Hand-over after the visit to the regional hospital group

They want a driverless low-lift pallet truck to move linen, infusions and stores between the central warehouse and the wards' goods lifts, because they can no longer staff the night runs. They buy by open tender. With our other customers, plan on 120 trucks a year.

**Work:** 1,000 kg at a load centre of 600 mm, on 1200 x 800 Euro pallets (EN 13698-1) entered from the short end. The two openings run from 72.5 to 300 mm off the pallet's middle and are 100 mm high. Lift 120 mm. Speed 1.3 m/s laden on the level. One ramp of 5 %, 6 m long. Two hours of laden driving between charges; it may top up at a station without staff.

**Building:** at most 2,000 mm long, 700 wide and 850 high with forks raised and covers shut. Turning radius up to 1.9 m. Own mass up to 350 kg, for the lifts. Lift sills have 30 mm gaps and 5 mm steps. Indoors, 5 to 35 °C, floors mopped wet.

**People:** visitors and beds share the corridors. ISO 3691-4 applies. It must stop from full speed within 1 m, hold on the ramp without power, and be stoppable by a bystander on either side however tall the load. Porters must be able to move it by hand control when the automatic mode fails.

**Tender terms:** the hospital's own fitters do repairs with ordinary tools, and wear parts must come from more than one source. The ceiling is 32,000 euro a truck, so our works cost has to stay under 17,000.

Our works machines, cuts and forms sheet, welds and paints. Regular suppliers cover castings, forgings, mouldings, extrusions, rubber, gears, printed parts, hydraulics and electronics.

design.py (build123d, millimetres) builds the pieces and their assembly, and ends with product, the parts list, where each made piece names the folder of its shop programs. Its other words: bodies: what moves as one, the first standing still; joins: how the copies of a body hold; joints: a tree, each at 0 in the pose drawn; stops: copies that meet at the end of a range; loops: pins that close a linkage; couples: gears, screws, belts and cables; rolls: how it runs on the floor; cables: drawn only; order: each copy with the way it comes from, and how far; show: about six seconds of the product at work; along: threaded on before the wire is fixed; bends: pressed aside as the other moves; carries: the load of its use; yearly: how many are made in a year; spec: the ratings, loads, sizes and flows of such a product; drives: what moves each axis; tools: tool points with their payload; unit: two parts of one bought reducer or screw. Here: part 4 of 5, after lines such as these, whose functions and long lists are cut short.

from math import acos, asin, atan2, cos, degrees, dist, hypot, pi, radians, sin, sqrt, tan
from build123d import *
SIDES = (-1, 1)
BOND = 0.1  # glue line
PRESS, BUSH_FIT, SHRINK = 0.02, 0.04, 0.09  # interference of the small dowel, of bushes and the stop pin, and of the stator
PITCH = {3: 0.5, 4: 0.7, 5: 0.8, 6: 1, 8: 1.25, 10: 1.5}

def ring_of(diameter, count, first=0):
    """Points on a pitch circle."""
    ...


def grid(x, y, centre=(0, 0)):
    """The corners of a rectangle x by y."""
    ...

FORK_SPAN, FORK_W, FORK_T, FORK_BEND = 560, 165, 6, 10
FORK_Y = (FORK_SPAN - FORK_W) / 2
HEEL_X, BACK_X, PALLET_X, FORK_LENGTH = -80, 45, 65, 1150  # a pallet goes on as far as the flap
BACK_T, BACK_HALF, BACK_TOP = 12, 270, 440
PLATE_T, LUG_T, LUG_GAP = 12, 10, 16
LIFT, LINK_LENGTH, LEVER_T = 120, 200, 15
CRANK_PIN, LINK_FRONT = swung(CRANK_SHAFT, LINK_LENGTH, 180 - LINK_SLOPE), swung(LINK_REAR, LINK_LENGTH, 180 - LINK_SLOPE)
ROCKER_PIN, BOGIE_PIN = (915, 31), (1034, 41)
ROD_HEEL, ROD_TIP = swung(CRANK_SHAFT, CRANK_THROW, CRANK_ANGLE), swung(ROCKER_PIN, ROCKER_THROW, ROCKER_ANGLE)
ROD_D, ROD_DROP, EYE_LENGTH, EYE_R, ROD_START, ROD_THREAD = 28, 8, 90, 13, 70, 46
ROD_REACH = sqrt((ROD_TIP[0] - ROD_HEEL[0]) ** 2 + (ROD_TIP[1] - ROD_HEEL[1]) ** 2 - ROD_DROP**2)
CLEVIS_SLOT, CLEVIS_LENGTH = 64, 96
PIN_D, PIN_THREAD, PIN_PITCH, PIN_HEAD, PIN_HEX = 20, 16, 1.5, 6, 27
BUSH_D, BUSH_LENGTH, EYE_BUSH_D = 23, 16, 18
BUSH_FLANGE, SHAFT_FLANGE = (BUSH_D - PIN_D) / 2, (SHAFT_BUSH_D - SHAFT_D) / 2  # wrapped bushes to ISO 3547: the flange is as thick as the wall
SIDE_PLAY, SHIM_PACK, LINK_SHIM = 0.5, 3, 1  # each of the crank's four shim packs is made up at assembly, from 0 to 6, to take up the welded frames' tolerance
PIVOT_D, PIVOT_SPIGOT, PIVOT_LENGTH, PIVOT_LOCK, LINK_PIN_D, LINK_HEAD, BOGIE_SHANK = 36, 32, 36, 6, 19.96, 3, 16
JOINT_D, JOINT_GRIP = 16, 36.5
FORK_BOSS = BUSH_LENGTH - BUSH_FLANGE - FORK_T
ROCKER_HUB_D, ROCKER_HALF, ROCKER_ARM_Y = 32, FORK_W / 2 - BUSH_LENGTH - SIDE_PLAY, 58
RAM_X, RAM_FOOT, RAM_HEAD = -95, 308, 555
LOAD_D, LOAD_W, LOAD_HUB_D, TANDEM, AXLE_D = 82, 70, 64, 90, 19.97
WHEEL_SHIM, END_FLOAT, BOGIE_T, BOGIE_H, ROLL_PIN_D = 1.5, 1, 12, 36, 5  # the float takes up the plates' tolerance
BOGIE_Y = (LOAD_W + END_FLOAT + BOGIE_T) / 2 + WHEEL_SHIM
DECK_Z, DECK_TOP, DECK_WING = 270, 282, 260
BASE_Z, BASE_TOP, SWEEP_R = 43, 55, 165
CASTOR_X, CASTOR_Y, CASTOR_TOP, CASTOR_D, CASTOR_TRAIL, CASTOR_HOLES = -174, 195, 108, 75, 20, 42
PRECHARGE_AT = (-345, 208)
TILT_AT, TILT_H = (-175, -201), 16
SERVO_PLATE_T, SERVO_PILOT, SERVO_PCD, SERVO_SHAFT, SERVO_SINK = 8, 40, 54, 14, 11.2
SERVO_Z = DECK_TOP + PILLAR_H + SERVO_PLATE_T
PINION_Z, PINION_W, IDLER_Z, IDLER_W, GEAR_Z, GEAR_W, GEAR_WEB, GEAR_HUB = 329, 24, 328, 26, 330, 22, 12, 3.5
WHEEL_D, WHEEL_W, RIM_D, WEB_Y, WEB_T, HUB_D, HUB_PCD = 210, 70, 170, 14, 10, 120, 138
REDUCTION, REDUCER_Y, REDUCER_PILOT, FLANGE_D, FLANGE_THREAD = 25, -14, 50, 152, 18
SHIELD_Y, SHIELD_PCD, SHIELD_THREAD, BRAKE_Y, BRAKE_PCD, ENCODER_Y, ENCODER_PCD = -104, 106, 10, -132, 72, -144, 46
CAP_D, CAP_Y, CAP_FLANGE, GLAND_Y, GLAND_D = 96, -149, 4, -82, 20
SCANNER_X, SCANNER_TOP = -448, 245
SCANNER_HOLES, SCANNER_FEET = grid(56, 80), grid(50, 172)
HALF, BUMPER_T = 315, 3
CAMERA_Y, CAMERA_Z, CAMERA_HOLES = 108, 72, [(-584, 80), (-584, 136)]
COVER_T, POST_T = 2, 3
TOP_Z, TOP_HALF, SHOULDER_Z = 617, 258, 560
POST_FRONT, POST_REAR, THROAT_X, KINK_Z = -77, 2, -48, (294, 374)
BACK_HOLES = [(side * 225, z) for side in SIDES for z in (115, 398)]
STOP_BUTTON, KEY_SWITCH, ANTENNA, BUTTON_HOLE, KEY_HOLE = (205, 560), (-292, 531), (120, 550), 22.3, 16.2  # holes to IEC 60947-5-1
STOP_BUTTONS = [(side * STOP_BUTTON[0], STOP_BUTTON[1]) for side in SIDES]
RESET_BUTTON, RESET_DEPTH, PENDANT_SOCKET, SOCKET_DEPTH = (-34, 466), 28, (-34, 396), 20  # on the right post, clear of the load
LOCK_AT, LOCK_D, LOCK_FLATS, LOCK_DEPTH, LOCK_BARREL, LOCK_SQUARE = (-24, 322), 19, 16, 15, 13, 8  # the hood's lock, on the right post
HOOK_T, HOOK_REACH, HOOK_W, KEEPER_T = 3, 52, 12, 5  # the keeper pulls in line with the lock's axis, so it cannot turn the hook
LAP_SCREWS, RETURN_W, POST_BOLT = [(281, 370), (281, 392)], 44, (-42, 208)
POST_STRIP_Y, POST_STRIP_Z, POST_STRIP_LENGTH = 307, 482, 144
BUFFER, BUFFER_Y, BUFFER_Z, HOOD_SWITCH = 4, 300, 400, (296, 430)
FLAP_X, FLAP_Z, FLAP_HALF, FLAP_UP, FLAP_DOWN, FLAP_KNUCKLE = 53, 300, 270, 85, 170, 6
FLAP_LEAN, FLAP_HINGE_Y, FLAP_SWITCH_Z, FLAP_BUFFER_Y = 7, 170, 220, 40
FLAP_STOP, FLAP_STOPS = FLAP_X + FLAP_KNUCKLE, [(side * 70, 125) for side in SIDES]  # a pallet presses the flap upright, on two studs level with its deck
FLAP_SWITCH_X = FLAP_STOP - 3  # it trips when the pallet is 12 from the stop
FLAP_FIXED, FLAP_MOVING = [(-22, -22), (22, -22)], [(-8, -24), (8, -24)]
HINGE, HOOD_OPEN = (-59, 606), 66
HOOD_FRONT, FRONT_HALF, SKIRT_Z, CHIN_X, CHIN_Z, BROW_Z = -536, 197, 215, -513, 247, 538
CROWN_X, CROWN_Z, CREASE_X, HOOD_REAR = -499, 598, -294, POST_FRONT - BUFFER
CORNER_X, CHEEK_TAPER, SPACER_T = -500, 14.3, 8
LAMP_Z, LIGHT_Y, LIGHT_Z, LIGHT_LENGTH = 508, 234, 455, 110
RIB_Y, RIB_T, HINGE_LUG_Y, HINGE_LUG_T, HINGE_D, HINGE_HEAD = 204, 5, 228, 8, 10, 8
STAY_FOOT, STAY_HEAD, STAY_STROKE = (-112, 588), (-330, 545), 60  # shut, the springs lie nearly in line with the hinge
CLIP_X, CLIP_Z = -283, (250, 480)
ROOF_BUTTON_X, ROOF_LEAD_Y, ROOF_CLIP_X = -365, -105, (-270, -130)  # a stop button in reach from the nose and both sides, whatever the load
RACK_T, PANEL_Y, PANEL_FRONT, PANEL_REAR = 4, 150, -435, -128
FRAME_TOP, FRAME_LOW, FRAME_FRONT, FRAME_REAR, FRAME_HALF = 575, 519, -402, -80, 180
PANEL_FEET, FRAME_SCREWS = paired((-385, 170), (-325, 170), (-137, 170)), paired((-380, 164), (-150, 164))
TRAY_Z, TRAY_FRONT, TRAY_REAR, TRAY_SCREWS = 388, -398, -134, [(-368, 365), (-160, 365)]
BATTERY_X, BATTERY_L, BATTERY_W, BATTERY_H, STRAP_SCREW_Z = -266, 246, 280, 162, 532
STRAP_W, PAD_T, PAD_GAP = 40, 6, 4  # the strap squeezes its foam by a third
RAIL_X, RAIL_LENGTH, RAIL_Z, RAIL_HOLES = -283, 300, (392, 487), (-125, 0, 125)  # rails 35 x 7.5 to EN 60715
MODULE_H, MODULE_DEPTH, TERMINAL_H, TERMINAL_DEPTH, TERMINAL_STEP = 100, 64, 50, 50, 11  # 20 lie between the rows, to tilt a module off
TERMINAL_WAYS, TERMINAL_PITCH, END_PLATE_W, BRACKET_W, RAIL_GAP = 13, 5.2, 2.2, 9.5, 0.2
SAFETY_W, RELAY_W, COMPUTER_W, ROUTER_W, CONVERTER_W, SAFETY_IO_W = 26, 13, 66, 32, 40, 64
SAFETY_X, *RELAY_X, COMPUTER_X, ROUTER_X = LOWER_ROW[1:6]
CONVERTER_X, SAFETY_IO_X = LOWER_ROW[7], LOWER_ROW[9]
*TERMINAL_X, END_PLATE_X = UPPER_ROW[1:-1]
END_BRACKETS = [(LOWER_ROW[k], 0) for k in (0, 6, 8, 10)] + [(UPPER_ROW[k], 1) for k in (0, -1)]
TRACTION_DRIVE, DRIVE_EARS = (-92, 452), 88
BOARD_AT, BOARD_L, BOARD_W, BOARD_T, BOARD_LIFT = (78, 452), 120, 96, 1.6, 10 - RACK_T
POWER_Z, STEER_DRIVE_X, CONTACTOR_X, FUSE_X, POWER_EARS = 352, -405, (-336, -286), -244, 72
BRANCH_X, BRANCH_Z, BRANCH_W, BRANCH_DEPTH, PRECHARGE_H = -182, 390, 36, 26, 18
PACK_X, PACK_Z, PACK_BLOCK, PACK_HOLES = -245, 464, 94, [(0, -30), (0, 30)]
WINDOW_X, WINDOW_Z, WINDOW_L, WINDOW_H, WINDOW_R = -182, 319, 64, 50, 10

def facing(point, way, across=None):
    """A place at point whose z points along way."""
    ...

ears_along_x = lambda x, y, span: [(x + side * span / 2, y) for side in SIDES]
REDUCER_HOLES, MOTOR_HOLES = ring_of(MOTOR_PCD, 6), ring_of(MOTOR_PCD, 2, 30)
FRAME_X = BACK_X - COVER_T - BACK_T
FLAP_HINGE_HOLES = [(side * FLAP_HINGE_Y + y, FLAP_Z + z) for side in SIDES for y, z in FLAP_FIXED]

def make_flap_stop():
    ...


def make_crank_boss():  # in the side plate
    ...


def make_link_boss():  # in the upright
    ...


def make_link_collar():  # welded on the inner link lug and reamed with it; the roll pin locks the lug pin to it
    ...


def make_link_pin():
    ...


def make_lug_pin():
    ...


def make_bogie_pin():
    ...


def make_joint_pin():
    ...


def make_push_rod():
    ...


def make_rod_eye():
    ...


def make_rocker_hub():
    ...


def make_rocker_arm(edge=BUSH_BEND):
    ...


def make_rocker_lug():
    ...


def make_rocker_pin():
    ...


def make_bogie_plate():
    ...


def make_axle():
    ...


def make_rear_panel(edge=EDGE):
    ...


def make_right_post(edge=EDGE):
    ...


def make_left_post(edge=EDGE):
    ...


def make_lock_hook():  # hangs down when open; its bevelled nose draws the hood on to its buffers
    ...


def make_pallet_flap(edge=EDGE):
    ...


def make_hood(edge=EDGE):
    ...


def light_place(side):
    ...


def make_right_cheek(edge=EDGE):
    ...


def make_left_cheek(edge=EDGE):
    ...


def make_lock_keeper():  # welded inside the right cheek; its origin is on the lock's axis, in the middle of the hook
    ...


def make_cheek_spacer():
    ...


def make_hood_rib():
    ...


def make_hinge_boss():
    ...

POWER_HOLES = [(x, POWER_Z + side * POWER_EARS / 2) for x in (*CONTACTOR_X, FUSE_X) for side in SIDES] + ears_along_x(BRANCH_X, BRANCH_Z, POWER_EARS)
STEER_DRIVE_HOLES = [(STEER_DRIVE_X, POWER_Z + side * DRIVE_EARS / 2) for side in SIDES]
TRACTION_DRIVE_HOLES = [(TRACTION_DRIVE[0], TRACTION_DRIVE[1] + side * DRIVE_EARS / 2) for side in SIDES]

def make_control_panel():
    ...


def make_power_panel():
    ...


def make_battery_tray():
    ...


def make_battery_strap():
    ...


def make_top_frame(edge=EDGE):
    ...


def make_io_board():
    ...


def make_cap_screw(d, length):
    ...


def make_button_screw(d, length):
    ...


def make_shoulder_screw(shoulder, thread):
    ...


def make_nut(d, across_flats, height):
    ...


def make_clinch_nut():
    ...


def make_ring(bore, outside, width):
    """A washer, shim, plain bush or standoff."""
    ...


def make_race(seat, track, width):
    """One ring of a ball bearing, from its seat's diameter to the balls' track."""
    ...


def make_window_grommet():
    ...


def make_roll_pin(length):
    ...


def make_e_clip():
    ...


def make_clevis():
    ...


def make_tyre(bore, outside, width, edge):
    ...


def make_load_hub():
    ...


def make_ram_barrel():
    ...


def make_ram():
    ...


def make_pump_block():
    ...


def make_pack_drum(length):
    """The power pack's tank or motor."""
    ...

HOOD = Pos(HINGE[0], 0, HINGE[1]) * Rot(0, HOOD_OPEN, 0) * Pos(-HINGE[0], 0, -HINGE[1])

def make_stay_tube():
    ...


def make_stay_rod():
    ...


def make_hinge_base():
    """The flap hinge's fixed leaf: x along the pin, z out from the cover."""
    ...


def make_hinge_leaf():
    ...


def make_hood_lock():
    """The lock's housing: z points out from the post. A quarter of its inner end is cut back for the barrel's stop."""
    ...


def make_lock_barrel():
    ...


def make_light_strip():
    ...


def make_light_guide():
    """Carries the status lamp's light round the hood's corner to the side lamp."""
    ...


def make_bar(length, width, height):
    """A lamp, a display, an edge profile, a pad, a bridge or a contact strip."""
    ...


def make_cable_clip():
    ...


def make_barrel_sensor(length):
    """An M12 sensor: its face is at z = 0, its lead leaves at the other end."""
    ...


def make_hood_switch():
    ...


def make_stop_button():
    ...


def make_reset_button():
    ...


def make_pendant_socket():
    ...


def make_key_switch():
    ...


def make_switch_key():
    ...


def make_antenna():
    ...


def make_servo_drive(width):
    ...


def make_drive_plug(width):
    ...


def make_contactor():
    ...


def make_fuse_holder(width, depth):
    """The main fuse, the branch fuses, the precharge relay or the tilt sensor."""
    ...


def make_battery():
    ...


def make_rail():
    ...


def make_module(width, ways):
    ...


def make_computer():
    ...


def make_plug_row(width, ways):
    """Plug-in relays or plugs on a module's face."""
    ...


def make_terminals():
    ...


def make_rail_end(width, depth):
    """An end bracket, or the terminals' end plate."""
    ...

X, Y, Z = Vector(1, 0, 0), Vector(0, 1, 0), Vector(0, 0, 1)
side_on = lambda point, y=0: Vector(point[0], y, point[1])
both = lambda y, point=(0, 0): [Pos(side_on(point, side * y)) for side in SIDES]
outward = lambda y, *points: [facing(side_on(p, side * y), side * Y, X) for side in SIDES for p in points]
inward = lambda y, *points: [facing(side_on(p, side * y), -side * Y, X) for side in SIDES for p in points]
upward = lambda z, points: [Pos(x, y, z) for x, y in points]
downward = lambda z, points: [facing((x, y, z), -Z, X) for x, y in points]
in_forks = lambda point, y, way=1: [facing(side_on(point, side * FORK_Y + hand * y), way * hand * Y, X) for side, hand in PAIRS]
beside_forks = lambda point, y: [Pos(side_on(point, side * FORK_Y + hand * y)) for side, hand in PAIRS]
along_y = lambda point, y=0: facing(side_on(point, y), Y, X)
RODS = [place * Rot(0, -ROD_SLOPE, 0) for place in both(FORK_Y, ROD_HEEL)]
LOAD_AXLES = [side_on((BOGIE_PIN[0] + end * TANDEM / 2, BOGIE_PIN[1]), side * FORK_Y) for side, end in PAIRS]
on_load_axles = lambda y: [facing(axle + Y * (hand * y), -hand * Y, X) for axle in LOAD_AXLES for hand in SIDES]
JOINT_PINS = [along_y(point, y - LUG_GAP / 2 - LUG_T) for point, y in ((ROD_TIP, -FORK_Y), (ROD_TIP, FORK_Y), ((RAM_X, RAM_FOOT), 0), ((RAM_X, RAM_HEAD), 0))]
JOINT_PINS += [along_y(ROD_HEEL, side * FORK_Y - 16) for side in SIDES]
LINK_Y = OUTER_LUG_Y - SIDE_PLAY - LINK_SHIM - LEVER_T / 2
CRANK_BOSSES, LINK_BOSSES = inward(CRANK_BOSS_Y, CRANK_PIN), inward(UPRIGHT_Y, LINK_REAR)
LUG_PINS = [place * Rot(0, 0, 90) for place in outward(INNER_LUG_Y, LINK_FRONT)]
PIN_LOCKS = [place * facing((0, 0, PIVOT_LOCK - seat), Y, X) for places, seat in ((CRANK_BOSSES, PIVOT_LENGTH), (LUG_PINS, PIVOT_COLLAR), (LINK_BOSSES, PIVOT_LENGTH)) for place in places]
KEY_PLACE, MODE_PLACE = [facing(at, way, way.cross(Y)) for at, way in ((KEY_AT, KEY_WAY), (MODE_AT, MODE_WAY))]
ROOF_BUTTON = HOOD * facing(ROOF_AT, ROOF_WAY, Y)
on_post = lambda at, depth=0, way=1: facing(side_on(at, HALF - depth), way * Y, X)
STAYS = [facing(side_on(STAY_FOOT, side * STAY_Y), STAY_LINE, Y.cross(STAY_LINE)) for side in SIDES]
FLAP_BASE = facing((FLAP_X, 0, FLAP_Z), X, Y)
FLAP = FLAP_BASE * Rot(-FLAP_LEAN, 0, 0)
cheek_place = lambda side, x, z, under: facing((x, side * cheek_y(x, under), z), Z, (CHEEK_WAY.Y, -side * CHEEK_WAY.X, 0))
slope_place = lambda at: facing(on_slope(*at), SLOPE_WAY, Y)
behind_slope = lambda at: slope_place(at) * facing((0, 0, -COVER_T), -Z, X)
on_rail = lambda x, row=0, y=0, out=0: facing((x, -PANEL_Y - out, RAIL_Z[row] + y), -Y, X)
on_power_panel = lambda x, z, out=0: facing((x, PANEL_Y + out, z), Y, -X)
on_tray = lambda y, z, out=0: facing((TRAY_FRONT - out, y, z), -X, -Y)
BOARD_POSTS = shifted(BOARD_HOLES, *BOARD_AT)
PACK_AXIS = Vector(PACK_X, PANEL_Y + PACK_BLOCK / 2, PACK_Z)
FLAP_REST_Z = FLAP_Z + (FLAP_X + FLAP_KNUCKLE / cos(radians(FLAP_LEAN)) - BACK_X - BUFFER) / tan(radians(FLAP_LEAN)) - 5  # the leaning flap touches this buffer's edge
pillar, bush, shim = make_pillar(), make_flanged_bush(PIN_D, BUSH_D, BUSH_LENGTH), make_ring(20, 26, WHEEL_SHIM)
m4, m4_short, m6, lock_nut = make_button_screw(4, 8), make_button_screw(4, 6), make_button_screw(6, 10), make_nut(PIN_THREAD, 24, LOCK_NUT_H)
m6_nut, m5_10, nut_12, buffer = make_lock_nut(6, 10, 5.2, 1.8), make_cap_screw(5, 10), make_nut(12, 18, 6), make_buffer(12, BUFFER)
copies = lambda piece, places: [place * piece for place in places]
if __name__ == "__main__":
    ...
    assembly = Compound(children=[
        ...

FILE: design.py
        *copies(make_ring(PIN_D, 28, SHIM_PACK), outward(FORK_Y + LEVER_T / 2 + BUSH_FLANGE, CRANK_PIN)),  # Crank shim
        *copies(make_ring(PIN_D, 28, LINK_SHIM), outward(LINK_Y + LEVER_T / 2, LINK_FRONT)),  # Link shim
        *copies(make_crank_boss(), CRANK_BOSSES),  # Crank boss
        *copies(make_link_boss(), LINK_BOSSES),  # Link boss
        *copies(make_link_collar(), LUG_PINS),  # Link collar
        *copies(make_link_pin(), CRANK_BOSSES + LINK_BOSSES),  # Link pin
        *copies(make_lug_pin(), LUG_PINS),  # Lug pin
        *copies(make_roll_pin(PIVOT_D), PIN_LOCKS),  # Link roll pin
        *copies(make_ring(JOINT_D, EYE_BUSH_D + BUSH_FIT, LEVER_T), [along_y(point, side * FORK_Y - LEVER_T / 2) for point in (ROD_HEEL, ROD_TIP) for side in SIDES]),  # Eye bush
        *copies(make_clevis(), RODS),  # Clevis
        *copies(lock_nut, [place * facing((CLEVIS_LENGTH, 0, 0), X, Y) for place in RODS]),  # Rod lock nut
        *copies(make_push_rod(), [place * facing((ROD_START, 0, 0), X, Y) for place in RODS]),  # Push rod
        *copies(make_rod_eye(), [place * Pos(ROD_REACH, 0, ROD_DROP) for place in RODS]),  # Rod eye
        *copies(make_joint_pin(), JOINT_PINS),  # Joint pin
        *copies(make_e_clip(), [place * Pos(0, 0, JOINT_GRIP) * Rot(0, 0, -90) for place in JOINT_PINS]),  # Pin clip
        *copies(make_ring(17, 30, 3), [place * Pos(0, 0, 32) for place in JOINT_PINS[4:]]),  # Clevis washer
        *copies(make_rocker_hub(), [along_y(ROCKER_PIN, side * FORK_Y) for side in SIDES]),  # Rocker hub
        *copies(make_rocker_arm(), beside_forks(ROCKER_PIN, ROCKER_ARM_Y)),  # Rocker arm
        *copies(make_rocker_lug(), beside_forks(ROCKER_PIN, (LUG_GAP + LUG_T) / 2)),  # Rocker lug
        *copies(make_rocker_pin(), [along_y(ROCKER_PIN, side * FORK_Y) for side in SIDES]),  # Rocker pin
        *copies(make_roll_pin(ROCKER_HUB_D), both(FORK_Y, ROCKER_PIN)),  # Rocker roll pin
        *copies(bush, in_forks(ROCKER_PIN, FORK_W / 2 - FORK_T - FORK_BOSS, -1)),  # Fork bush
        *copies(bush, in_forks(BOGIE_PIN, ROCKER_ARM_Y + LEVER_T / 2)),  # Rocker bush
        *copies(make_bogie_plate(), beside_forks(BOGIE_PIN, BOGIE_Y)),  # Bogie plate
        *copies(make_bogie_pin(), in_forks(BOGIE_PIN, BOGIE_Y + BOGIE_T / 2)),  # Bogie pin
        *copies(make_roll_pin(BOGIE_H), beside_forks(BOGIE_PIN, BOGIE_Y)),  # Bogie roll pin
        *copies(make_axle(), [facing(axle, Y, X) for axle in LOAD_AXLES]),  # Axle
        *copies(make_roll_pin(BOGIE_H), [Pos(axle + Y * (hand * BOGIE_Y)) for axle in LOAD_AXLES for hand in SIDES]),  # Axle roll pin
        *copies(shim, on_load_axles(LOAD_W / 2 + WHEEL_SHIM)),  # Wheel shim
        *copies(make_race(20, 28.6, 14), on_load_axles(LOAD_W / 2)),  # Wheel bearing inner
        *copies(make_race(47, 29.2, 14), on_load_axles(LOAD_W / 2)),  # Wheel bearing outer
        *copies(make_load_hub(), [facing(axle, Y, X) for axle in LOAD_AXLES]),  # Load hub
        *copies(make_tyre(LOAD_HUB_D, LOAD_D, LOAD_W, 2), [facing(axle, Y, X) for axle in LOAD_AXLES]),  # Load tyre
        Pos(RAM_X, 0, RAM_FOOT) * make_ram_barrel(),  # Ram barrel-1
        Pos(RAM_X, 0, RAM_FOOT) * make_ram(),  # Ram-1

        make_control_panel(),  # Control panel-1
        make_power_panel(),  # Power panel-1
        *copies(make_window_grommet(), outward(PANEL_Y - RACK_T, (WINDOW_X, WINDOW_Z))),  # Window grommet
        *copies(make_cap_screw(6, 20), downward(DECK_Z, PANEL_FEET)),  # Panel screw
        *copies(make_clinch_nut(), upward(DECK_TOP + RACK_T, PANEL_FEET)),  # Panel nut
        make_battery_tray(),  # Battery tray-1
        *copies(make_button_screw(6, 16), outward(PANEL_Y, *TRAY_SCREWS)),  # Tray screw
        *copies(m6_nut, inward(PANEL_Y - 2 * RACK_T, *TRAY_SCREWS)),  # Tray nut
        Pos(BATTERY_X, 0, TRAY_Z) * make_battery(),  # Battery-1
        Pos(BATTERY_X, 0, 0) * make_battery_strap(),  # Battery strap-1
        Pos(BATTERY_X, 0, TRAY_Z + BATTERY_H + PAD_GAP - PAD_T / 2) * make_bar(STRAP_W, BATTERY_W - 20, PAD_T),  # Battery pad-1
        *copies(m4, outward(PANEL_Y, (BATTERY_X, STRAP_SCREW_Z))),  # Strap screw
        make_top_frame(),  # Top frame-1
        *copies(m4_short, upward(FRAME_TOP, FRAME_SCREWS)),  # Top frame screw
        *copies(make_rail(), [on_rail(RAIL_X, row) for row in (0, 1)]),  # Rail
        *copies(m4_short, [on_rail(RAIL_X + x, row, out=1) for row in (0, 1) for x in RAIL_HOLES]),  # Rail screw
        on_rail(SAFETY_X) * make_module(SAFETY_W, 4),  # Safety controller-1
        *copies(make_module(RELAY_W, 2), [on_rail(x) for x in RELAY_X]),  # Relay socket
        *copies(make_plug_row(9, 2), [on_rail(x, 0, 6, MODULE_DEPTH - 0.6) for x in RELAY_X]),  # Relay
        on_rail(COMPUTER_X) * make_computer(),  # Computer-1
        on_rail(ROUTER_X) * make_module(ROUTER_W, 4),  # Router-1
        on_rail(CONVERTER_X) * make_module(CONVERTER_W, 4),  # Converter-1
        on_rail(CONVERTER_X, 0, 29, MODULE_DEPTH + 0.6) * make_bar(6, 14, 1.2),  # Converter lamps-1
        on_rail(SAFETY_IO_X) * make_module(SAFETY_IO_W, 10),  # Safety input module-1
        on_rail(ROUTER_X, 0, 0, MODULE_DEPTH - 0.6) * make_plug_row(14, 4),  # Router sockets-1
        *copies(make_plug_row(14, 4), [on_rail(SAFETY_IO_X + x, 0, 0, MODULE_DEPTH - 0.6) for x in (-20, 0, 20)]),  # Signal plug
        *copies(make_terminals(), [on_rail(x, 1) for x in TERMINAL_X]),  # Terminals
        *copies(make_bar((TERMINAL_WAYS - 1) * TERMINAL_PITCH, 6, 4), [on_rail(x, 1, y, TERMINAL_DEPTH + 2) for x in TERMINAL_X for y in (-9, 5)]),  # Terminal bridge
        on_rail(END_PLATE_X, 1) * make_rail_end(END_PLATE_W, TERMINAL_DEPTH),  # End plate-1
        *copies(make_rail_end(BRACKET_W, 30), [on_rail(x, row) for x, row in END_BRACKETS]),  # End bracket
        on_tray(*TRACTION_DRIVE) * make_servo_drive(96),  # Traction drive-1
        *copies(make_drive_plug(40), [on_tray(TRACTION_DRIVE[0] + side * 27, TRACTION_DRIVE[1] - 60, 12) for side in SIDES]),  # Power plug
        *copies(make_drive_plug(30), [on_tray(TRACTION_DRIVE[0] + side * 28, TRACTION_DRIVE[1] + 38, 8) for side in SIDES]),  # Feedback plug
        on_power_panel(STEER_DRIVE_X, POWER_Z) * make_servo_drive(56),  # Steering drive-1
        *copies(make_contactor(), [on_power_panel(x, POWER_Z) for x in CONTACTOR_X]),  # Contactor
        on_power_panel(FUSE_X, POWER_Z) * make_fuse_holder(26, 30),  # Main fuse-1
        on_power_panel(BRANCH_X, BRANCH_Z) * Rot(0, 0, 90) * make_fuse_holder(BRANCH_W, BRANCH_DEPTH),  # Branch fuses-1
        Pos(*PRECHARGE_AT, DECK_TOP) * Rot(0, 0, 90) * make_fuse_holder(36, PRECHARGE_H),  # Precharge relay-1
        *copies(make_button_screw(4, 10), upward(DECK_TOP + 3, ears_along_x(*PRECHARGE_AT, POWER_EARS))),  # Precharge screw
        Pos(*TILT_AT, DECK_TOP) * Rot(0, 0, 90) * make_fuse_holder(24, TILT_H),  # Tilt sensor-1
        *copies(make_button_screw(4, 10), upward(DECK_TOP + 3, ears_along_x(*TILT_AT, POWER_EARS))),  # Tilt screw
        *copies(m4, [on_power_panel(x, z, 3) for x, z in POWER_HOLES + STEER_DRIVE_HOLES] + [on_tray(y, z, 3) for y, z in TRACTION_DRIVE_HOLES]),  # Device screw
        on_power_panel(PACK_X, PACK_Z) * make_pump_block(),  # Pump block-1
        facing(PACK_AXIS - X * 30, -X, Y) * make_pack_drum(130),  # Oil tank-1
        facing(PACK_AXIS + X * 30, X, Y) * make_pack_drum(108),  # Pump motor-1
        *copies(make_button_screw(8, 16), [facing((PACK_X + x, PANEL_Y - RACK_T, PACK_Z + z), -Y, X) for x, z in PACK_HOLES]),  # Pump screw
        on_tray(*BOARD_AT, BOARD_LIFT) * make_io_board(),  # IO board-1
        *copies(make_ring(3, 4.2, RACK_T + BOARD_LIFT), [on_tray(y, z, -RACK_T) for y, z in BOARD_POSTS]),  # Board standoff
        *copies(make_button_screw(3, 6), [on_tray(y, z, BOARD_LIFT + BOARD_T) for y, z in BOARD_POSTS]),  # Board screw

        make_rear_panel(),  # Rear panel-1
        make_left_post(),  # Left post-1
        make_right_post(),  # Right post-1
        *copies(m6, [facing((BACK_X, y, z), X, Y) for y, z in BACK_HOLES]),  # Rear panel screw
        *copies(m4_short, [facing((BACK_X, side * y, z), X, Y) for side in SIDES for y, z in LAP_SCREWS]),  # Lap screw
        *copies(make_stop_button(), [*map(slope_place, STOP_BUTTONS), ROOF_BUTTON]),  # Stop button
        on_post(RESET_BUTTON) * make_reset_button(),  # Reset button-1
        *copies(make_nut(22, 26, 5), [*map(behind_slope, STOP_BUTTONS), ROOF_BUTTON * facing((0, 0, -COVER_T), -Z, X), on_post(RESET_BUTTON, POST_T, -1)]),  # Button nut
        KEY_PLACE * make_key_switch(),  # Key switch-1
        MODE_PLACE * make_key_switch(),  # Mode switch-1
        KEY_PLACE * make_switch_key(),  # Switch key-1
        MODE_PLACE * make_switch_key(),  # Mode key-1
        *copies(make_nut(16, 19, 3), [place * facing((0, 0, -POST_T), -Z, X) for place in (KEY_PLACE, MODE_PLACE)]),  # Key switch nut
        on_post(PENDANT_SOCKET) * make_pendant_socket(),  # Pendant socket-1
        on_post(PENDANT_SOCKET, POST_T, -1) * make_nut(16, 19, 3),  # Socket nut-1
        on_post(LOCK_AT) * make_hood_lock(),  # Hood lock-1
        on_post(LOCK_AT) * make_lock_barrel(),  # Lock barrel-1
        on_post(LOCK_AT, POST_T, -1) * make_nut(LOCK_D, 22, 4),  # Lock nut-1
        on_post(LOCK_AT, LOCK_DEPTH + HOOK_T) * make_lock_hook(),  # Lock hook-1
        on_post(LOCK_AT, LOCK_DEPTH + HOOK_T, -1) * make_ring(5.3, 15, 1.2),  # Hook washer-1
        on_post(LOCK_AT, LOCK_DEPTH + HOOK_T + 1.2, -1) * make_button_screw(5, 8),  # Hook screw-1
        slope_place(ANTENNA) * make_antenna(),  # Antenna-1
        behind_slope(ANTENNA) * nut_12,  # Antenna nut-1
        *copies(buffer, [facing((POST_FRONT, side * BUFFER_Y, BUFFER_Z), X, Y) for side in SIDES]),  # Hood buffer
        *copies(make_bar(PAD_T, 5, POST_STRIP_LENGTH), both(POST_STRIP_Y, (POST_FRONT - PAD_T / 2, POST_STRIP_Z))),  # Post strip
        facing((POST_FRONT, *HOOD_SWITCH), X, Y) * make_hood_switch(),  # Hood switch-1
        facing((POST_FRONT + POST_T, *HOOD_SWITCH), X, Z) * nut_12,  # Hood switch nut-1
        facing((BACK_X, FLAP_BUFFER_Y, FLAP_REST_Z), -X, Y) * buffer,  # Flap buffer-1
        *copies(make_flap_stop(), [facing((FRAME_X + BACK_T, y, z), X, Y) for y, z in FLAP_STOPS]),  # Flap stop
        FLAP * Pos(0, 0, FLAP_KNUCKLE) * make_pallet_flap(),  # Pallet flap-1
        *copies(make_hinge_base(), [FLAP_BASE * Pos(side * FLAP_HINGE_Y, 0, 0) for side in SIDES]),  # Flap hinge base
        *copies(make_hinge_leaf(), [FLAP * Pos(side * FLAP_HINGE_Y, 0, 0) for side in SIDES]),  # Flap hinge leaf
        *copies(make_button_screw(5, 12), [facing((BACK_X + 1.8, y, z), X, Y) for y, z in FLAP_HINGE_HOLES]),  # Flap hinge screw
        *copies(make_button_screw(5, 8), [FLAP * Pos(side * FLAP_HINGE_Y + x, y, FLAP_KNUCKLE + 3) for side in SIDES for x, y in FLAP_MOVING]),  # Flap screw
        facing((FLAP_SWITCH_X, 0, FLAP_SWITCH_Z), -X, Y) * make_barrel_sensor(40),  # Pallet switch-1
        facing((FRAME_X, 0, FLAP_SWITCH_Z), -X, Y) * nut_12,  # Pallet switch nut-1

        HOOD * make_hood(),  # Hood-1
        HOOD * make_left_cheek(),  # Left cheek-1
        HOOD * make_right_cheek(),  # Right cheek-1
        HOOD * Pos(side_on(LOCK_AT, HALF - LOCK_DEPTH - HOOK_T / 2)) * make_lock_keeper(),  # Lock keeper-1
        *copies(make_cheek_spacer(), [HOOD * cheek_place(side, CREASE_X, 0, 0) * Pos(0, -side * (COVER_T + BOND + SPACER_T / 2), 0) for side in SIDES]),  # Cheek spacer

        *copies(make_hood_rib(), [HOOD * place for place in both(RIB_Y + RIB_T / 2)]),  # Hood rib
        *copies(make_hinge_boss(), [HOOD * place for place in outward(RIB_Y + RIB_T, HINGE)]),  # Hinge boss
        *copies(make_shoulder_screw(25, 13), inward(HINGE_LUG_Y, HINGE)),  # Hinge screw
        *copies(make_shoulder_screw(20, 13), inward(HINGE_LUG_Y, STAY_FOOT) + [HOOD * place for place in outward(RIB_Y + RIB_T, STAY_HEAD)]),  # Stay screw
        *copies(make_nut(8, 13, 4), outward(HINGE_LUG_Y + HINGE_LUG_T, HINGE, STAY_FOOT)),  # Lug nut
        *copies(make_nut(8, 13, 6.8), [HOOD * place for place in inward(RIB_Y, STAY_HEAD)]),  # Stay nut
        *copies(make_stay_tube(), STAYS),  # Gas spring tube
        *copies(make_stay_rod(), STAYS),  # Gas spring rod
        *copies(make_light_strip(), [HOOD * light_place(side) for side in SIDES]),  # Light strip
        *copies(make_light_guide(), [HOOD * Pos(0, 0, LIGHT_Z + LIGHT_LENGTH / 2 - 6) * Rot(turn, 0, 0) for turn in (180, 0)]),  # Light guide
        *copies(make_bar(122, 7, 38), [HOOD * cheek_place(side, -428, LAMP_Z, COVER_T + BOND + 3.5) for side in SIDES]),  # Side lamp
        *copies(make_bar(236, 16, 8), [HOOD * place for place in both(HALF - COVER_T - BOND - 8, (-171, SKIRT_Z + 4))]),  # Edge seal
        *copies(make_cable_clip(), [HOOD * place for place in inward(HALF - COVER_T - BOND, *[(CLIP_X, z) for z in CLIP_Z])]),  # Cable clip
        *copies(make_cable_clip(), [HOOD * facing((x, ROOF_LEAD_Y, TOP_Z - COVER_T - BOND), -Z, Y) for x in ROOF_CLIP_X]),  # Roof clip
    ])


# ---------------------------------------------------------------- product

BLACK, WHITE, GREY = "#1d1d1f paint", "#eeede8 paint", "#4a4a50 paint"
S355, MILD, SHEET, GALVANISED = "structural steel S355", "mild steel S235", "steel DC01", "galvanised steel DX51D"
ALLOY, ALUMINIUM, ZINC = "alloy steel 42CrMo4", "aluminium 5052-H32", "zinc steel"


def made(material, finish, *names, **more):
    return {name: {"folder": name.lower().replace(" ", "_"), "material": material, "finish": finish, **more} for name in names}


def standard(size, *names, **more):
    return {name: {"bought": size, **more} for name in names}


def unit(sold_as, finish, grams, material="steel", **more):
    return {"bought": sold_as, "finish": finish, "grams": grams, "material": material, **more}


def thread(male, d, start, end, pitch=None):
    return {"male": male, "d": d, "pitch": pitch or PITCH[d], "from": list(start), "to": list(end)}


def tapped(d, points, z0, z1):
    return [thread(False, d, (x, y, z0), (x, y, z1)) for x, y in points]


sensor = lambda sold_as, length: unit(sold_as, "nickel brass", 25, "brass", threads=[thread(True, 12, (0, 0, 0), (0, 0, length - 6), 1)])
shoulder_screw = lambda length: unit(f"shoulder screw ISO 7379 10 x {length} M8", "blackened steel", 30, threads=[thread(True, 8, (0, 0, 0), (0, 0, -13))])
bronze_bush = lambda kind, size, grams: unit(f"{kind} self-lubricating bronze bush {size}", "bronze", grams, "bronze")
SERVO_UNIT = "servo gear motor 48 V 200 W 3000 rpm with 40:1 planetary gearhead and multi-turn absolute safety encoder"
REDUCER_UNIT = "planetary wheel hub reducer 25:1, 160 N m peak, 10 kN radial, with hub bearings and oil seal"
MOTOR_UNIT, BRAKE_UNIT = "frameless motor 48 V 750 W, 2.4 N m at 3000 rpm, 6 N m peak", "spring-applied brake 24 V 20 W 6 N m"  # holds the laden truck on 11 %
PACK_UNIT = "hydraulic power pack 48 V 840 W with thermal switch, 1.0 cm3 gear pump, 0.7 l tank, check, 12 MPa relief and 24 V lowering valve with compensated flow regulator 2.7 l/min"
RAM_UNIT, STAY_UNIT = "single-acting hydraulic cylinder 40 x 120, 160 bar, with hose-burst valve in its port", "gas spring 15/6, 60 stroke, 200 N, damped"
CASTOR_UNIT = "spring-loaded swivel castor 75 x 34, 150 kg"
SCANNER_UNIT = "safety laser scanner 24 V 4 W, 275 degrees, switched fields, contour data by Ethernet"  # the side plates leave it 200 degrees
ENCODER_UNIT, HINGE_UNIT = "two-channel safety encoder 5 V, 1024 lines", "spring hinge 60 wide, 0.6 N m"
TAPER_UNIT, TOP_UNIT = "taper roller bearing 32012, 60 x 95 x 23", "sealed ball bearing 6012, 60 x 95 x 18"
TRACTION_UNIT, RELAY_UNIT = "servo drive 48 V 25 A, 60 A peak, CAN, safe torque off", "force-guided relay 24 V 6 A with rail socket"
CHARGE_UNIT, KEY_UNIT = "floor charging collector 60 V 40 A", "key switch 16 mm 24 V 2 A"
MODE_UNIT, LOCK_UNIT = "key switch 16 mm, automatic or manual, two channels, 24 V 2 A", "quarter-turn cam lock 19 mm with square drive, key free in both positions"
CONVERTER_UNIT = "DC-DC converter 48 V to 24 V 240 W, fused"
ROUTER_UNIT, INPUT_UNIT = "Ethernet switch and wireless client 24 V 6 W", "safety input and output module 24 V 4 W with keyed plugs"
TERMINAL_UNIT = "13 rail terminals 2.5 mm2 24 A with plug-in bridges"
ROLLER_UNIT = "pallet truck roller 82 x 70, 600 kg, cast polyurethane bonded to a steel hub for two 6204 bearings"

PIECES = {
    **made(S355, BLACK, "Deck", "Cross beam", "Base plate", "Ram lug", "Stop post", "Pillar", "Servo plate", "Yoke plate", "Yoke leg", "Spindle", "Fork", "Fork nose",
           "Fork lip", "Heel web", "Post stay", "Sensor plate", "Back plate", "Top tube", "Neck", "Hinge lug", "Crank arm", "Crank tube", "Upper link", "Push rod", "Rod eye",
           "Rocker hub", "Rocker arm", "Rocker lug", "Side plate", "Link lug", "Crank boss", "Link boss", "Link collar", "Fork boss", "Upright", "Flap stop"),
    **made(S355, ZINC, "Bogie plate", "Castor bracket"),
    **made(S355, "blackened steel", "Idler post", "Bearing housing", "Motor housing", "Wheel rim"),
    **made(MILD, BLACK, "Guard", "Guard bracket", "Scanner bracket", "Conduit", "Lead pan"),
    **made(MILD, WHITE, "Bumper", "Bumper cap", "Bumper tab", "Left post", "Right post"),
    **made(SHEET, BLACK, "Nose cover"),
    **made(SHEET, GREY, "Scanner collar"),
    **made(SHEET, WHITE, "Rear panel", inside=BLACK),
    **made(MILD, ZINC, "Control panel", "Power panel", "Battery tray", "Battery strap", "Trunk bracket", "Lock hook"),
    **made(GALVANISED, ZINC, "Top frame"),
    **made(ALLOY, "blackened steel", "Steering gear", "Idler", "Pinion"),
    **made(ALLOY, "steel", "Rotor shaft"),
    **made(ALLOY, "blackened steel", "Crank shaft", "Joint pin", "Rocker pin", "Bogie pin", "Axle", "Link pin", "Lug pin"),
    **made(ALUMINIUM, "#333336 paint", "Hood", inside=WHITE),
    **made(ALUMINIUM, WHITE, "Left cheek", "Right cheek", "Lock keeper"),
    **made(ALUMINIUM, BLACK, "Hood rib", "Pallet flap"),
    **made("aluminium 6061-T6", BLACK, "Hinge boss"),
    **made("aluminium 6061-T6", "aluminium", "End shield"),
    **made("ABS", "black plastic", "Cheek spacer"),
    **made("PA12", "#303034 plastic", "Motor cap", "Lead guard"),
    **made("FR4", "green plastic", "IO board"),
    **standard("ISO4762 M3x8", "Encoder screw"), **standard("ISO4017 M4x20", "Camera screw"), **standard("ISO4762 M4x35", "Brake screw"),
    **standard("ISO4762 M5x10", "Scanner screw", "Horn screw", "Junction box screw", "Trunk bracket screw"), **standard("ISO4762 M5x12", "Pinion screw"),
    **standard("ISO4762 M4x10", "Motor cap screw"), **standard("ISO4762 M5x16", "Shield screw"), **standard("ISO4762 M6x12", "Castor screw"),
    **standard("ISO7040 M6", "Scanner bracket nut", "Tray nut"), **standard("CLINCH M6", "Panel nut"), **standard("ISO4035 M8", "Lug nut"), **standard("ISO7089 M10", "Castor washer"),
    **standard("ISO4762 M6x25", "Steering gear screw", "Scanner bracket screw"), **standard("ISO4762 M6x20", "Panel screw"), **standard("ISO4762 M6x30", "Shaft stop screw"),
    **standard("ISO4762 M8x16", "Guard bracket screw"), **standard("ISO4762 M8x20", "Servo plate screw", "Wheel screw"),
    **standard("ISO4762 M8x60", "Reducer screw"), **standard("ISO4762 M8x25", "Bearing housing screw"), **standard("ISO4762 M8x35", "Motor housing screw"),
    **standard("ISO4017 M8x20", "Bumper screw"), **standard("ISO4017 M8x25", "Nose cover screw"),  # a spanner reaches these under the standing truck
    **standard("ISO4017 M8x55", "Post bolt"), **standard("ISO7380 M4x10", "Precharge screw", "Tilt screw"),
    **standard("ISO4762 M6x16", "Idler screw"), **standard("ISO4017 M10x20", "Castor bolt"), **standard("ISO10642 M5x16", "Gearhead screw"),
    **standard("ISO7380 M3x6", "Board screw"), **standard("ISO7380 M4x8", "Device screw", "Strap screw", "Lead guard screw"), **standard("ISO7380 M4x6", "Top frame screw", "Rail screw", "Lap screw"),
    **standard("ISO7380 M5x8", "Flap screw", "Hook screw"), **standard("ISO7380 M5x12", "Flap hinge screw"), **standard("ISO7380 M6x16", "Tray screw"),
    **standard("ISO7380 M6x10", "Charge block screw", "Rear panel screw"), **standard("ISO7380 M6x10", "Guard screw", finish="blackened steel"),
    **standard("ISO7380 M8x16", "Pump screw", "Pan screw"), **standard("ISO4032 M8", "Stay nut", "Post bolt nut"), **standard("ISO4035 M16x1.5", "Rod lock nut"),
    **standard("ISO4035 M12x1", "Lift switch nut", "Fork tip nut", "Pallet switch nut", "Hood switch nut", "Antenna nut"), **standard("ISO7089 M16", "Clevis washer"),
    **standard("ISO2338 6x20", "Gear dowel"), **standard("ISO2338 12x24", "Stop pin"), **standard("DIN6799 12", "Pin clip"), **standard("STANDOFF M3x10", "Board standoff"),
    **standard("FOOT 12x4", "Hood buffer", "Flap buffer", "Post buffer"),
    **standard("BEARING 6204", "Wheel bearing inner", "Wheel bearing outer"), **standard("BEARING 6004", "Idler bearing inner", "Idler bearing outer"),
    **standard("BEARING 6003", "Motor bearing inner", "Motor bearing outer"),
    "Taper bearing cup": unit(TAPER_UNIT, "steel", 240), "Taper bearing cone": unit(TAPER_UNIT, "steel", 350),
    "Top bearing outer": unit(TOP_UNIT, "steel", 240), "Top bearing inner": unit(TOP_UNIT, "steel", 180),
    "Head seal": unit("radial shaft seal DIN 3760 A 75 x 95 x 8, NBR", "black rubber", 30, "rubber"),  # keeps the grease in the head
    "Motor gland": unit("cable gland M20 x 1.5 with insert for three cores of 5", "nickel brass", 35, "brass", threads=[thread(True, GLAND_D, (0, 0, 0), (0, 0, -8), 1.5)]),
    "Load hub": unit(ROLLER_UNIT, "steel", 930), "Load tyre": unit(ROLLER_UNIT, "#e6d8bc plastic", 175, "polyurethane"),
    **{name: bronze_bush("flanged wrapped", "ISO 3547 CuSn8 20 x 23 x 16, flange 30 x 1.5", 17) for name in ("Link bush", "Rocker bush", "Fork bush")},
    "Shaft bush": bronze_bush("flanged wrapped", "ISO 3547 CuSn8 25 x 28 x 25, flange 35 x 1.5", 31), "Eye bush": bronze_bush("wrapped", "ISO 3547 16 x 18 x 15, PTFE lined", 7),
    "Head shim": unit("laminated shim 60 x 72 x 0.5", "steel", 5),  # peeled until the steering head turns without play
    "Shaft shim": unit("pack of shim rings DIN 988 25 x 35, 3 thick", "steel", 11), "Crank shim": unit("pack of shim rings DIN 988 20 x 28, 3 thick", "steel", 7),
    "Link shim": unit("shim ring DIN 988 20 x 28 x 1", "steel", 2),
    "Wave spring": unit("wave spring for a bearing of 35, 2.5 free, 60 N at 1", "steel", 2, "spring steel"),
    "Battery pad": unit("self-adhesive EPDM foam strip 40 x 6", "black rubber", 10, "foam"), "Window grommet": unit("edge grommet 64 x 50 x 4", "black rubber", 5, "rubber"),
    "Wheel shim": unit("shim ring DIN 988 20 x 26 x 1.5", "steel", 3), "Idler shim": unit("shim ring DIN 988 20 x 26 x 2", "steel", 3),
    "Idler washer": unit("large washer DIN 440 6.6 x 22 x 2", ZINC, 5), "Post strip": unit("self-adhesive EPDM foam strip 5 x 6", "black rubber", 1, "foam"),
    "Pinion washer": unit("large washer 5.3 x 20 x 1.5", ZINC, 3), "Pinion key": unit("parallel key DIN 6885 A 5 x 5 x 18", "steel", 3),
    "Sun key": unit("parallel key DIN 6885 A 5 x 5 x 16", "steel", 3), "Brake key": unit("parallel key DIN 6885 A 4 x 4 x 14", "steel", 2),
    "Rocker roll pin": unit("spring pin ISO 8752 5 x 32", "blackened steel", 3, "spring steel"), "Axle roll pin": unit("spring pin ISO 8752 5 x 36", "blackened steel", 3, "spring steel"),
    "Bogie roll pin": unit("spring pin ISO 8752 5 x 36", "blackened steel", 3, "spring steel"), "Link roll pin": unit("spring pin ISO 8752 5 x 36", "blackened steel", 3, "spring steel"),
    "Clevis": unit("clevis DIN 71752 G 16 x 64, M16 x 1.5", ZINC, 410, threads=[thread(False, PIN_THREAD, (CLEVIS_LENGTH, 0, 0), (CLEVIS_SLOT, 0, 0), PIN_PITCH)]),
    "Hinge screw": shoulder_screw(25), "Stay screw": shoulder_screw(20),
    "Deck grommet": unit("cable grommet 32 x 12", "black rubber", 5, "rubber"), "Fork grommet": unit("cable grommet 12 x 6", "black rubber", 1, "rubber"),
    "Pan bushing": unit("nylon snap bushing for a hole of 38 in 3 mm sheet, bore 30", "black plastic", 5, "PA66"),
    "Button nut": unit("ring nut M22 x 1.5", ZINC, 8, threads=[thread(False, 22, (0, 0, 0), (0, 0, 5), 1.5)]),
    "Key switch nut": unit("ring nut M16 x 1", ZINC, 3, threads=[thread(False, 16, (0, 0, 0), (0, 0, 3), 1)]),
    "Socket nut": unit("ring nut M16 x 1.5", ZINC, 3, threads=[thread(False, 16, (0, 0, 0), (0, 0, 3), 1.5)]),
    "Lock nut": unit("ring nut M19 x 1", ZINC, 5, threads=[thread(False, LOCK_D, (0, 0, 0), (0, 0, 4), 1)]), "Hook washer": unit("large washer 5.3 x 15 x 1.2", ZINC, 1),
    "Hood lock": unit(LOCK_UNIT, "chrome", 20, "zinc", threads=[thread(True, LOCK_D, (0, 0, 0), (0, 0, -11), 1)]),
    "Lock barrel": unit(LOCK_UNIT, "chrome", 18, "brass", threads=tapped(5, [(0, 0)], 0.3 - LOCK_DEPTH - HOOK_T, 9.3 - LOCK_DEPTH - HOOK_T)),
    "Castor plate": unit(CASTOR_UNIT, ZINC, 250, threads=tapped(6, grid(CASTOR_HOLES, CASTOR_HOLES), 0, -6)), "Castor fork": unit(CASTOR_UNIT, ZINC, 600),
    "Castor wheel": unit(CASTOR_UNIT, "#3a3a3c plastic", 350, "polyurethane"),
    "Drive tyre": unit("polyurethane tyre 210 x 70 on a 170 steel band", "#34343a plastic", 2100, "polyurethane"),
    "Stator": unit(MOTOR_UNIT, "copper", 1500), "Rotor": unit(MOTOR_UNIT, "steel", 520),
    "Reducer spindle": unit(REDUCER_UNIT, "steel", 3000, threads=tapped(8, REDUCER_HOLES, REDUCER_Y, 0)),
    "Reducer hub": unit(REDUCER_UNIT, "blackened steel", 3900, threads=tapped(8, ring_of(HUB_PCD, 6), WEB_Y, 2)), "Reducer sun": unit(REDUCER_UNIT, "steel", 150),
    "Brake": unit(BRAKE_UNIT, ZINC, 800, threads=tapped(3, ring_of(ENCODER_PCD, 2), BRAKE_Y, BRAKE_Y + 8)), "Brake disc": unit(BRAKE_UNIT, "steel", 90),
    "Wheel encoder": unit(ENCODER_UNIT, "black plastic", 35, "PBT"), "Encoder disc": unit(ENCODER_UNIT, "aluminium", 5, "aluminium"),
    "Gearhead flange": unit(SERVO_UNIT, "aluminium", 300, threads=tapped(5, ring_of(SERVO_PCD, 4, 45), 0, 11)), "Gearhead": unit(SERVO_UNIT, "#202022 paint", 850),
    "Motor adapter": unit(SERVO_UNIT, "aluminium", 330, "aluminium"), "Steering motor": unit(SERVO_UNIT, "#202022 paint", 850),
    "Steering motor shield": unit(SERVO_UNIT, "aluminium", 140, "aluminium"), "Steering encoder": unit(SERVO_UNIT, "black plastic", 60, "PBT"),
    "Motor plug": unit(SERVO_UNIT, "#3a3438 plastic", 25, "PBT"),
    "Steering shaft": unit(SERVO_UNIT, "steel", 120, threads=tapped(5, [(0, 0)], PINION_Z - SERVO_Z + 0.5, PINION_Z - SERVO_Z + 13)),
    "Ram barrel": unit(RAM_UNIT, BLACK, 1700), "Ram": unit(RAM_UNIT, "chrome", 1950),
    "Pump block": unit(PACK_UNIT, "aluminium", 2200, "aluminium", threads=tapped(8, PACK_HOLES, 0, 16)),
    "Oil tank": unit(PACK_UNIT, "#2a2a2e plastic", 900, "HDPE"), "Pump motor": unit(PACK_UNIT, BLACK, 3600),
    "Gas spring tube": unit(STAY_UNIT, BLACK, 120), "Gas spring rod": unit(STAY_UNIT, "blackened steel", 50),
    "Flap hinge base": unit(HINGE_UNIT, "blackened steel", 45),
    "Flap hinge leaf": unit(HINGE_UNIT, "blackened steel", 45, threads=tapped(5, FLAP_MOVING, FLAP_KNUCKLE, FLAP_KNUCKLE - 5)),
    "Scanner": unit(SCANNER_UNIT, BLACK, 560, "aluminium", threads=tapped(5, SCANNER_HOLES, SCANNER_TOP, SCANNER_TOP - 10)),
    "Scanner optics": unit(SCANNER_UNIT, "#0c0c0e plastic", 100, "PC"), "Scanner display": unit(SCANNER_UNIT, "white plastic", 3, "PC"),
    "Scanner lamp": unit(SCANNER_UNIT, "#e8603c plastic", 1, "PC"),
    "Depth camera": unit("depth camera 5 V 3 W, USB", "#2c3238 plastic", 90, "aluminium", threads=tapped(4, CAMERA_HOLES, BASE_TOP, BASE_TOP + 10)),
    "Horn": unit("warning horn 24 V 3 W", "black plastic", 90, "ABS"),
    "Charge block": unit(CHARGE_UNIT, "black plastic", 170, "PA6"), "Charge contact": unit(CHARGE_UNIT, "copper", 35, "copper"),
    "Lift switch": sensor("inductive sensor M12 24 V, flush, 4 mm", 40), "Pallet switch": sensor("inductive sensor M12 24 V, 8 mm on all metals", 40),
    "Hood switch": sensor("inductive safety switch M12 24 V with collar, 4 mm on all metals", 32), "Fork tip sensor": sensor("photoelectric sensor M12 24 V", 40),
    "Junction box": unit("8-port M12 junction box, 8 poles, 24 V 4 A", "black plastic", 220, "PBT"),
    "Battery": unit("LiFePO4 battery 51.2 V 36 Ah with BMS protection, thermistors, charge gauge, CAN port, switched charge port and 80 A plug", "#17181c paint", 18500),
    "Rail": unit("mounting rail EN 60715 35 x 7.5 x 300", ZINC, 105),
    "Safety controller": unit("safety controller 24 V 5 W, PL d, with two encoder inputs for safe speed, direction and angle", "#f2c200 plastic", 200, "PC"),
    "Relay socket": unit(RELAY_UNIT, "#e4e4e0 plastic", 60, "PA6"), "Relay": unit(RELAY_UNIT, "#e8601c plastic", 3, "PC"),
    "Computer": unit("fanless navigation computer 24 V 25 W with gyro, Ethernet and two CAN ports", "#55565e paint", 900, "aluminium"),
    "Router": unit(ROUTER_UNIT, "#9a9aa0 plastic", 300, "PC"), "Router sockets": unit(ROUTER_UNIT, "black plastic", 10, "PA6"),
    "Converter": unit(CONVERTER_UNIT, "#e6e6e2 plastic", 700, "aluminium"), "Converter lamps": unit(CONVERTER_UNIT, "#e8e470 plastic", 1, "PC"),
    "Safety input module": unit(INPUT_UNIT, "#c8c8c4 plastic", 300, "PC"), "Signal plug": unit(INPUT_UNIT, "black plastic", 10, "PA6"),
    "Terminals": unit(TERMINAL_UNIT, "#77787e plastic", 100, "PA6"), "Terminal bridge": unit(TERMINAL_UNIT, "#e2703a plastic", 10, "PA6"),
    "End plate": unit("end plate 2.2 for rail terminals 2.5 mm2", "#77787e plastic", 3, "PA6"), "End bracket": unit("snap-on end bracket 9.5 for a rail of 35", "#77787e plastic", 8, "PA6"),
    "Traction drive": unit(TRACTION_UNIT, BLACK, 520, "aluminium"), "Power plug": unit(TRACTION_UNIT, "#2a32b8 plastic", 22, "PA6"),
    "Feedback plug": unit(TRACTION_UNIT, "#e08a28 plastic", 15, "PA6"),
    "Steering drive": unit("servo drive 48 V 8 A, 20 A peak, CAN, safe torque off", BLACK, 300, "aluminium"),
    "Contactor": unit("DC contactor 48 V 100 A with mirror contact, coil 24 V 6 W", "black plastic", 350, "PBT"), "Main fuse": unit("fuse 60 A 58 V in a holder", "black plastic", 90, "PBT"),
    "Branch fuses": unit("four-way fuse holder 58 V with fuses of 40, 30, 15 and 10 A", "black plastic", 130, "PBT"),
    "Precharge relay": unit("precharge module 60 V, fused: relay with coil 24 V 1 W and resistor 22 ohm 25 W", "black plastic", 70, "PBT"),
    "Tilt sensor": unit("two-channel tilt sensor 24 V 1 W, steadied by a gyro, switching at 2 degrees", "black plastic", 60, "PBT"),
    "Stop button": unit("emergency stop button 22 mm, two break contacts, 24 V 2 A", "#e02a1c plastic", 70, "PA6", threads=[thread(True, 22, (0, 0, 0), (0, 0, -14), 1.5)]),
    "Key switch": unit(KEY_UNIT, "chrome", 35, "zinc", threads=[thread(True, 16, (0, 0, 0), (0, 0, -12), 1)]), "Switch key": unit(KEY_UNIT, "black plastic", 10, "PA6"),
    "Mode switch": unit(MODE_UNIT, "chrome", 35, "zinc", threads=[thread(True, 16, (0, 0, 0), (0, 0, -12), 1)]), "Mode key": unit(MODE_UNIT, "black plastic", 10, "PA6"),
    "Reset button": unit("lit push button 22 mm, one make contact, 24 V 2 A", "#2f6fd0 plastic", 25, "PA6", threads=[thread(True, 22, (0, 0, 0), (0, 0, -14), 1.5)]),
    "Pendant socket": unit("panel socket M12, 8 poles, 30 V 2 A", "nickel brass", 20, "brass", threads=[thread(True, 16, (0, 0, 0), (0, 0, -12), 1.5)]),
    "Antenna": unit("puck antenna 2.4 and 5 GHz", "black plastic", 60, "ABS", threads=[thread(True, 12, (0, 0, 0), (0, 0, -14), 1)]),
    "Light strip": unit("LED status lamp 24 V 3 W", "#b8a2ff plastic", 25, "PC"), "Side lamp": unit("LED indicator lamp with smoked lens 24 V 2 W", "#0e0c14 plastic", 35, "PC"),
    "Light guide": unit("flexible side-glow light guide 10 x 1.4, self-adhesive", "#b8a2ff plastic", 1, "PC"),
    "Edge seal": unit("edge profile with LED floor light 24 V 2 W", "black rubber", 35, "silicone"),
    **{name: unit("adhesive cable clip", "black plastic", 1, "PA6") for name in ("Cable clip", "Roof clip")},
}


def one(*names):
    """The only copy of each piece."""
    return [f"{name}-1" for name in names]


def some(name, first, last=None):
    """Copies first to last, or 1 to first."""
    return [f"{name}-{k}" for k in (range(first, last + 1) if last else range(1, first + 1))]


def share(name, k, each=2):
    """The copies that belong to the k-th of several like groups."""
    return some(name, (k - 1) * each + 1, k * each)


def nth(k, *names):
    return [f"{name}-{k}" for name in names]


def twos(*names):
    return [copy for name in names for copy in some(name, 2)]


def joined(how, host, *guests):
    return [[guest, host, how] for guest in guests]


HANDS = {1: "left", 2: "right"}
sign = lambda k: SIDES[k - 1]
SERVO_PARTS = one("Gearhead flange", "Gearhead", "Motor adapter", "Steering motor", "Motor plug", "Steering motor shield", "Steering encoder", "Steering shaft")

BODIES = {
    "chassis": ["Deck-1"],
    "steering unit": one("Spindle", "Yoke plate", "Yoke leg", "Taper bearing cone", "Top bearing inner", "Steering gear", "Gear dowel", "Stop pin", "Motor housing", "Stator",
                         "End shield", "Wave spring", "Head shim", "Brake", "Wheel encoder", "Motor cap", "Motor gland", "Reducer spindle", "Lead guard")
    + some("Steering gear screw", 6) + some("Reducer screw", 6) + some("Brake screw", 3) + some("Motor cap screw", 4)
    + some("Shield screw", 4) + twos("Motor bearing outer", "Encoder screw", "Motor housing screw", "Lead guard screw"),
    "drive wheel": one("Reducer hub", "Wheel rim", "Drive tyre") + some("Wheel screw", 6),
    "motor rotor": one("Rotor shaft", "Rotor", "Reducer sun", "Sun key", "Brake key", "Brake disc", "Encoder disc") + twos("Motor bearing inner"),
    "idler gear": one("Idler") + twos("Idler bearing outer"),
    "pinion gear": one("Pinion", "Steering shaft", "Pinion key", "Pinion washer", "Pinion screw"),
    "crank": one("Crank tube") + twos("Crank arm", "Shaft bush", "Link bush", "Eye bush", "Shaft shim", "Crank shim"),
    "fork frame": one("Back plate", "Top tube", "Crank shaft", "Shaft stop screw", "Rear panel", "Left post", "Right post", "Key switch", "Mode switch", "Mode key",
                      "Switch key", "Antenna", "Antenna nut", "Pallet switch", "Pallet switch nut", "Hood switch", "Hood switch nut", "Flap buffer",
                      "Reset button", "Pendant socket", "Socket nut", "Hood lock", "Lock nut")
    + twos("Stop button", "Button nut", "Key switch nut", "Junction box") + nth(4, "Button nut") + some("Junction box screw", 4)
    + twos("Fork", "Fork nose", "Conduit", "Sensor plate", "Fork tip sensor", "Fork tip nut", "Fork grommet", "Upright", "Neck", "Hinge lug",
           "Heel web", "Flap stop", "Hood buffer", "Post strip", "Post bolt", "Post bolt nut", "Flap hinge base", "Hinge screw", "Stay screw")
    + some("Post stay", 4) + some("Post buffer", 4) + some("Lug nut", 4) + twos("Link boss") + some("Link roll pin", 5, 6) + some("Fork boss", 4) + some("Lap screw", 4)
    + some("Fork lip", 4) + some("Fork bush", 4) + some("Rear panel screw", 4) + some("Flap hinge screw", 4) + some("Link pin", 3, 4) + nth(4, "Joint pin", "Pin clip"),
    "barrel": one("Ram barrel"), "ram": one("Ram"),
    "hood": one("Hood", "Left cheek", "Right cheek", "Lock keeper") + twos("Cheek spacer", "Hood rib", "Hinge boss", "Stay nut", "Light strip", "Light guide", "Side lamp", "Edge seal")
    + some("Cable clip", 4) + twos("Roof clip") + some("Stay screw", 3, 4) + nth(3, "Stop button", "Button nut"),
    "lock": one("Lock barrel", "Lock hook", "Hook washer", "Hook screw"),
    "flap": one("Pallet flap") + twos("Flap hinge leaf") + some("Flap screw", 4)}
for k, hand in HANDS.items():
    BODIES[f"{hand} link"] = nth(k, "Upper link", "Link shim") + [f"Link bush-{k + 2}", f"Link bush-{k + 4}"]
    BODIES[f"{hand} rod"] = nth(k, "Clevis", "Rod lock nut", "Push rod", "Rod eye", "Clevis washer") + nth(k + 4, "Joint pin", "Pin clip") + nth(k + 2, "Eye bush")
    BODIES[f"{hand} rocker"] = nth(k, "Rocker hub", "Rocker pin", "Rocker roll pin", "Joint pin", "Pin clip") + share("Rocker arm", k) + share("Rocker lug", k) + share("Rocker bush", k)
    BODIES[f"{hand} bogie"] = (share("Bogie plate", k) + share("Axle", k) + share("Bogie pin", k) + share("Bogie roll pin", k)
                               + share("Axle roll pin", k, 4) + share("Wheel shim", k, 4) + share("Wheel bearing inner", k, 4))
    BODIES[f"{hand} castor fork"], BODIES[f"{hand} castor wheel"] = nth(k, "Castor fork"), nth(k, "Castor wheel")
    BODIES[f"{hand} stay tube"], BODIES[f"{hand} stay rod"] = nth(k, "Gas spring tube"), nth(k, "Gas spring rod")
for k in range(1, 5):
    BODIES[f"load wheel {k}"] = nth(k, "Load hub", "Load tyre") + share("Wheel bearing outer", k)

# Frames are MAG welded and the covers' seams TIG welded; cheeks and lamps are bonded with methacrylate; rotor, motor bearings and the tyre's band
# with retaining compound. Pivot pins have roll pins or clips; every other screw without a lock nut is set with medium threadlocker
JOINS = (joined("weld", "Deck-1", *twos("Side plate", "Ram lug", "Stop post"), *some("Link lug", 4), "Cross beam-1", *some("Pillar", 4), *some("Pillar", 9, 12))
         + joined("weld", "Base plate-1", *twos("Side plate")) + joined("weld", "Cross beam-1", *twos("Side plate"))
         + joined("weld", "Bumper-1", "Bumper cap-1", *some("Bumper tab", 4)) + joined("weld", "Nose cover-1", "Scanner collar-1", *some("Pillar", 5, 8))
         + joined("weld", "Yoke plate-1", "Spindle-1", "Yoke leg-1") + joined("weld", "Back plate-1", *twos("Fork", "Upright", "Flap stop"), "Top tube-1")
         + joined("weld", "Top tube-1", *twos("Upright", "Neck", "Hinge lug")) + joined("weld", "Crank tube-1", *twos("Crank arm"))
         + joined("weld", "Rear panel-1", "Left post-1", "Right post-1") + joined("weld", "Hood-1", *twos("Hood rib")) + joined("weld", "Right cheek-1", "Lock keeper-1")
         + joined("glue", "Hood-1", "Left cheek-1", "Right cheek-1", *twos("Cheek spacer", "Light strip", "Light guide", "Roof clip"))
         + joined("press", "Bearing housing-1", "Taper bearing cup-1", "Top bearing outer-1", "Head seal-1") + joined("press", "Spindle-1", "Gear dowel-1")
         + joined("press", "Control panel-1", *some("Panel nut", 3)) + joined("press", "Power panel-1", *some("Panel nut", 4, 6))
         + joined("press", "Steering gear-1", "Stop pin-1") + joined("press", "Idler-1", *twos("Idler bearing outer")) + joined("press", "Idler post-1", *twos("Idler bearing inner"))
         + joined("press", "Motor housing-1", "Stator-1") + joined("glue", "Motor housing-1", "Motor bearing outer-1") + joined("glue", "End shield-1", "Motor bearing outer-2")
         + joined("press", "Rotor shaft-1", *twos("Motor bearing inner")) + joined("glue", "Rotor shaft-1", "Rotor-1", "Encoder disc-1")
         + joined("glue", "Wheel rim-1", "Drive tyre-1") + joined("press", "Crank tube-1", *twos("Shaft bush")) + joined("press", "Battery tray-1", *some("Board standoff", 4))
         + joined("snap", "Rail-1", *one("Safety controller", "Computer", "Router", "Converter", "Safety input module"), *twos("Relay socket"), *some("End bracket", 4))
         + joined("snap", "Rail-2", *some("Terminals", 4), "End plate-1", *some("End bracket", 5, 6)) + joined("snap", "Lead pan-1", "Pan bushing-1")
         + joined("glue", "Rear panel-1", "Flap buffer-1") + joined("glue", "Battery strap-1", "Battery pad-1"))
for k, hand in HANDS.items():
    cheek = f"{hand.title()} cheek-1"
    JOINS += joined("weld", f"Fork-{k}", *nth(k, "Fork nose", "Conduit", "Sensor plate", "Upright", "Heel web"), *share("Fork lip", k), *share("Fork boss", k))
    JOINS += joined("weld", f"Side plate-{k}", f"Crank boss-{k}") + joined("weld", f"Upright-{k}", f"Link boss-{k}") + joined("weld", f"Link lug-{k}", f"Link collar-{k}")
    JOINS += joined("press", f"Link roll pin-{k}", *nth(k, "Link pin", "Crank boss")) + joined("press", f"Link roll pin-{k + 2}", *nth(k, "Lug pin", "Link collar"))
    JOINS += joined("press", f"Link roll pin-{k + 4}", f"Link pin-{k + 2}", f"Link boss-{k}")
    JOINS += joined("weld", f"Heel web-{k}", f"Fork lip-{3 * k - 2}") + joined("weld", f"Upright-{k}", *share("Post stay", k))
    JOINS += joined("weld", f"Rocker hub-{k}", *share("Rocker arm", k), *share("Rocker lug", k)) + joined("weld", f"Push rod-{k}", f"Rod eye-{k}")
    JOINS += joined("weld", f"Hood rib-{k}", f"Hinge boss-{k}") + joined("glue", f"{hand.title()} post-1", *nth(k, "Hood buffer", "Post strip"))
    JOINS += joined("glue", cheek, *nth(k, "Cheek spacer", "Side lamp", "Edge seal"), *share("Cable clip", k))
    JOINS += joined("press", f"Crank arm-{k}", *nth(k, "Link bush", "Eye bush"))
    JOINS += joined("press", f"Upper link-{k}", f"Link bush-{k + 2}", f"Link bush-{k + 4}") + joined("press", f"Rod eye-{k}", f"Eye bush-{k + 2}")
    JOINS += joined("press", f"Rocker roll pin-{k}", *nth(k, "Rocker hub", "Rocker pin"))
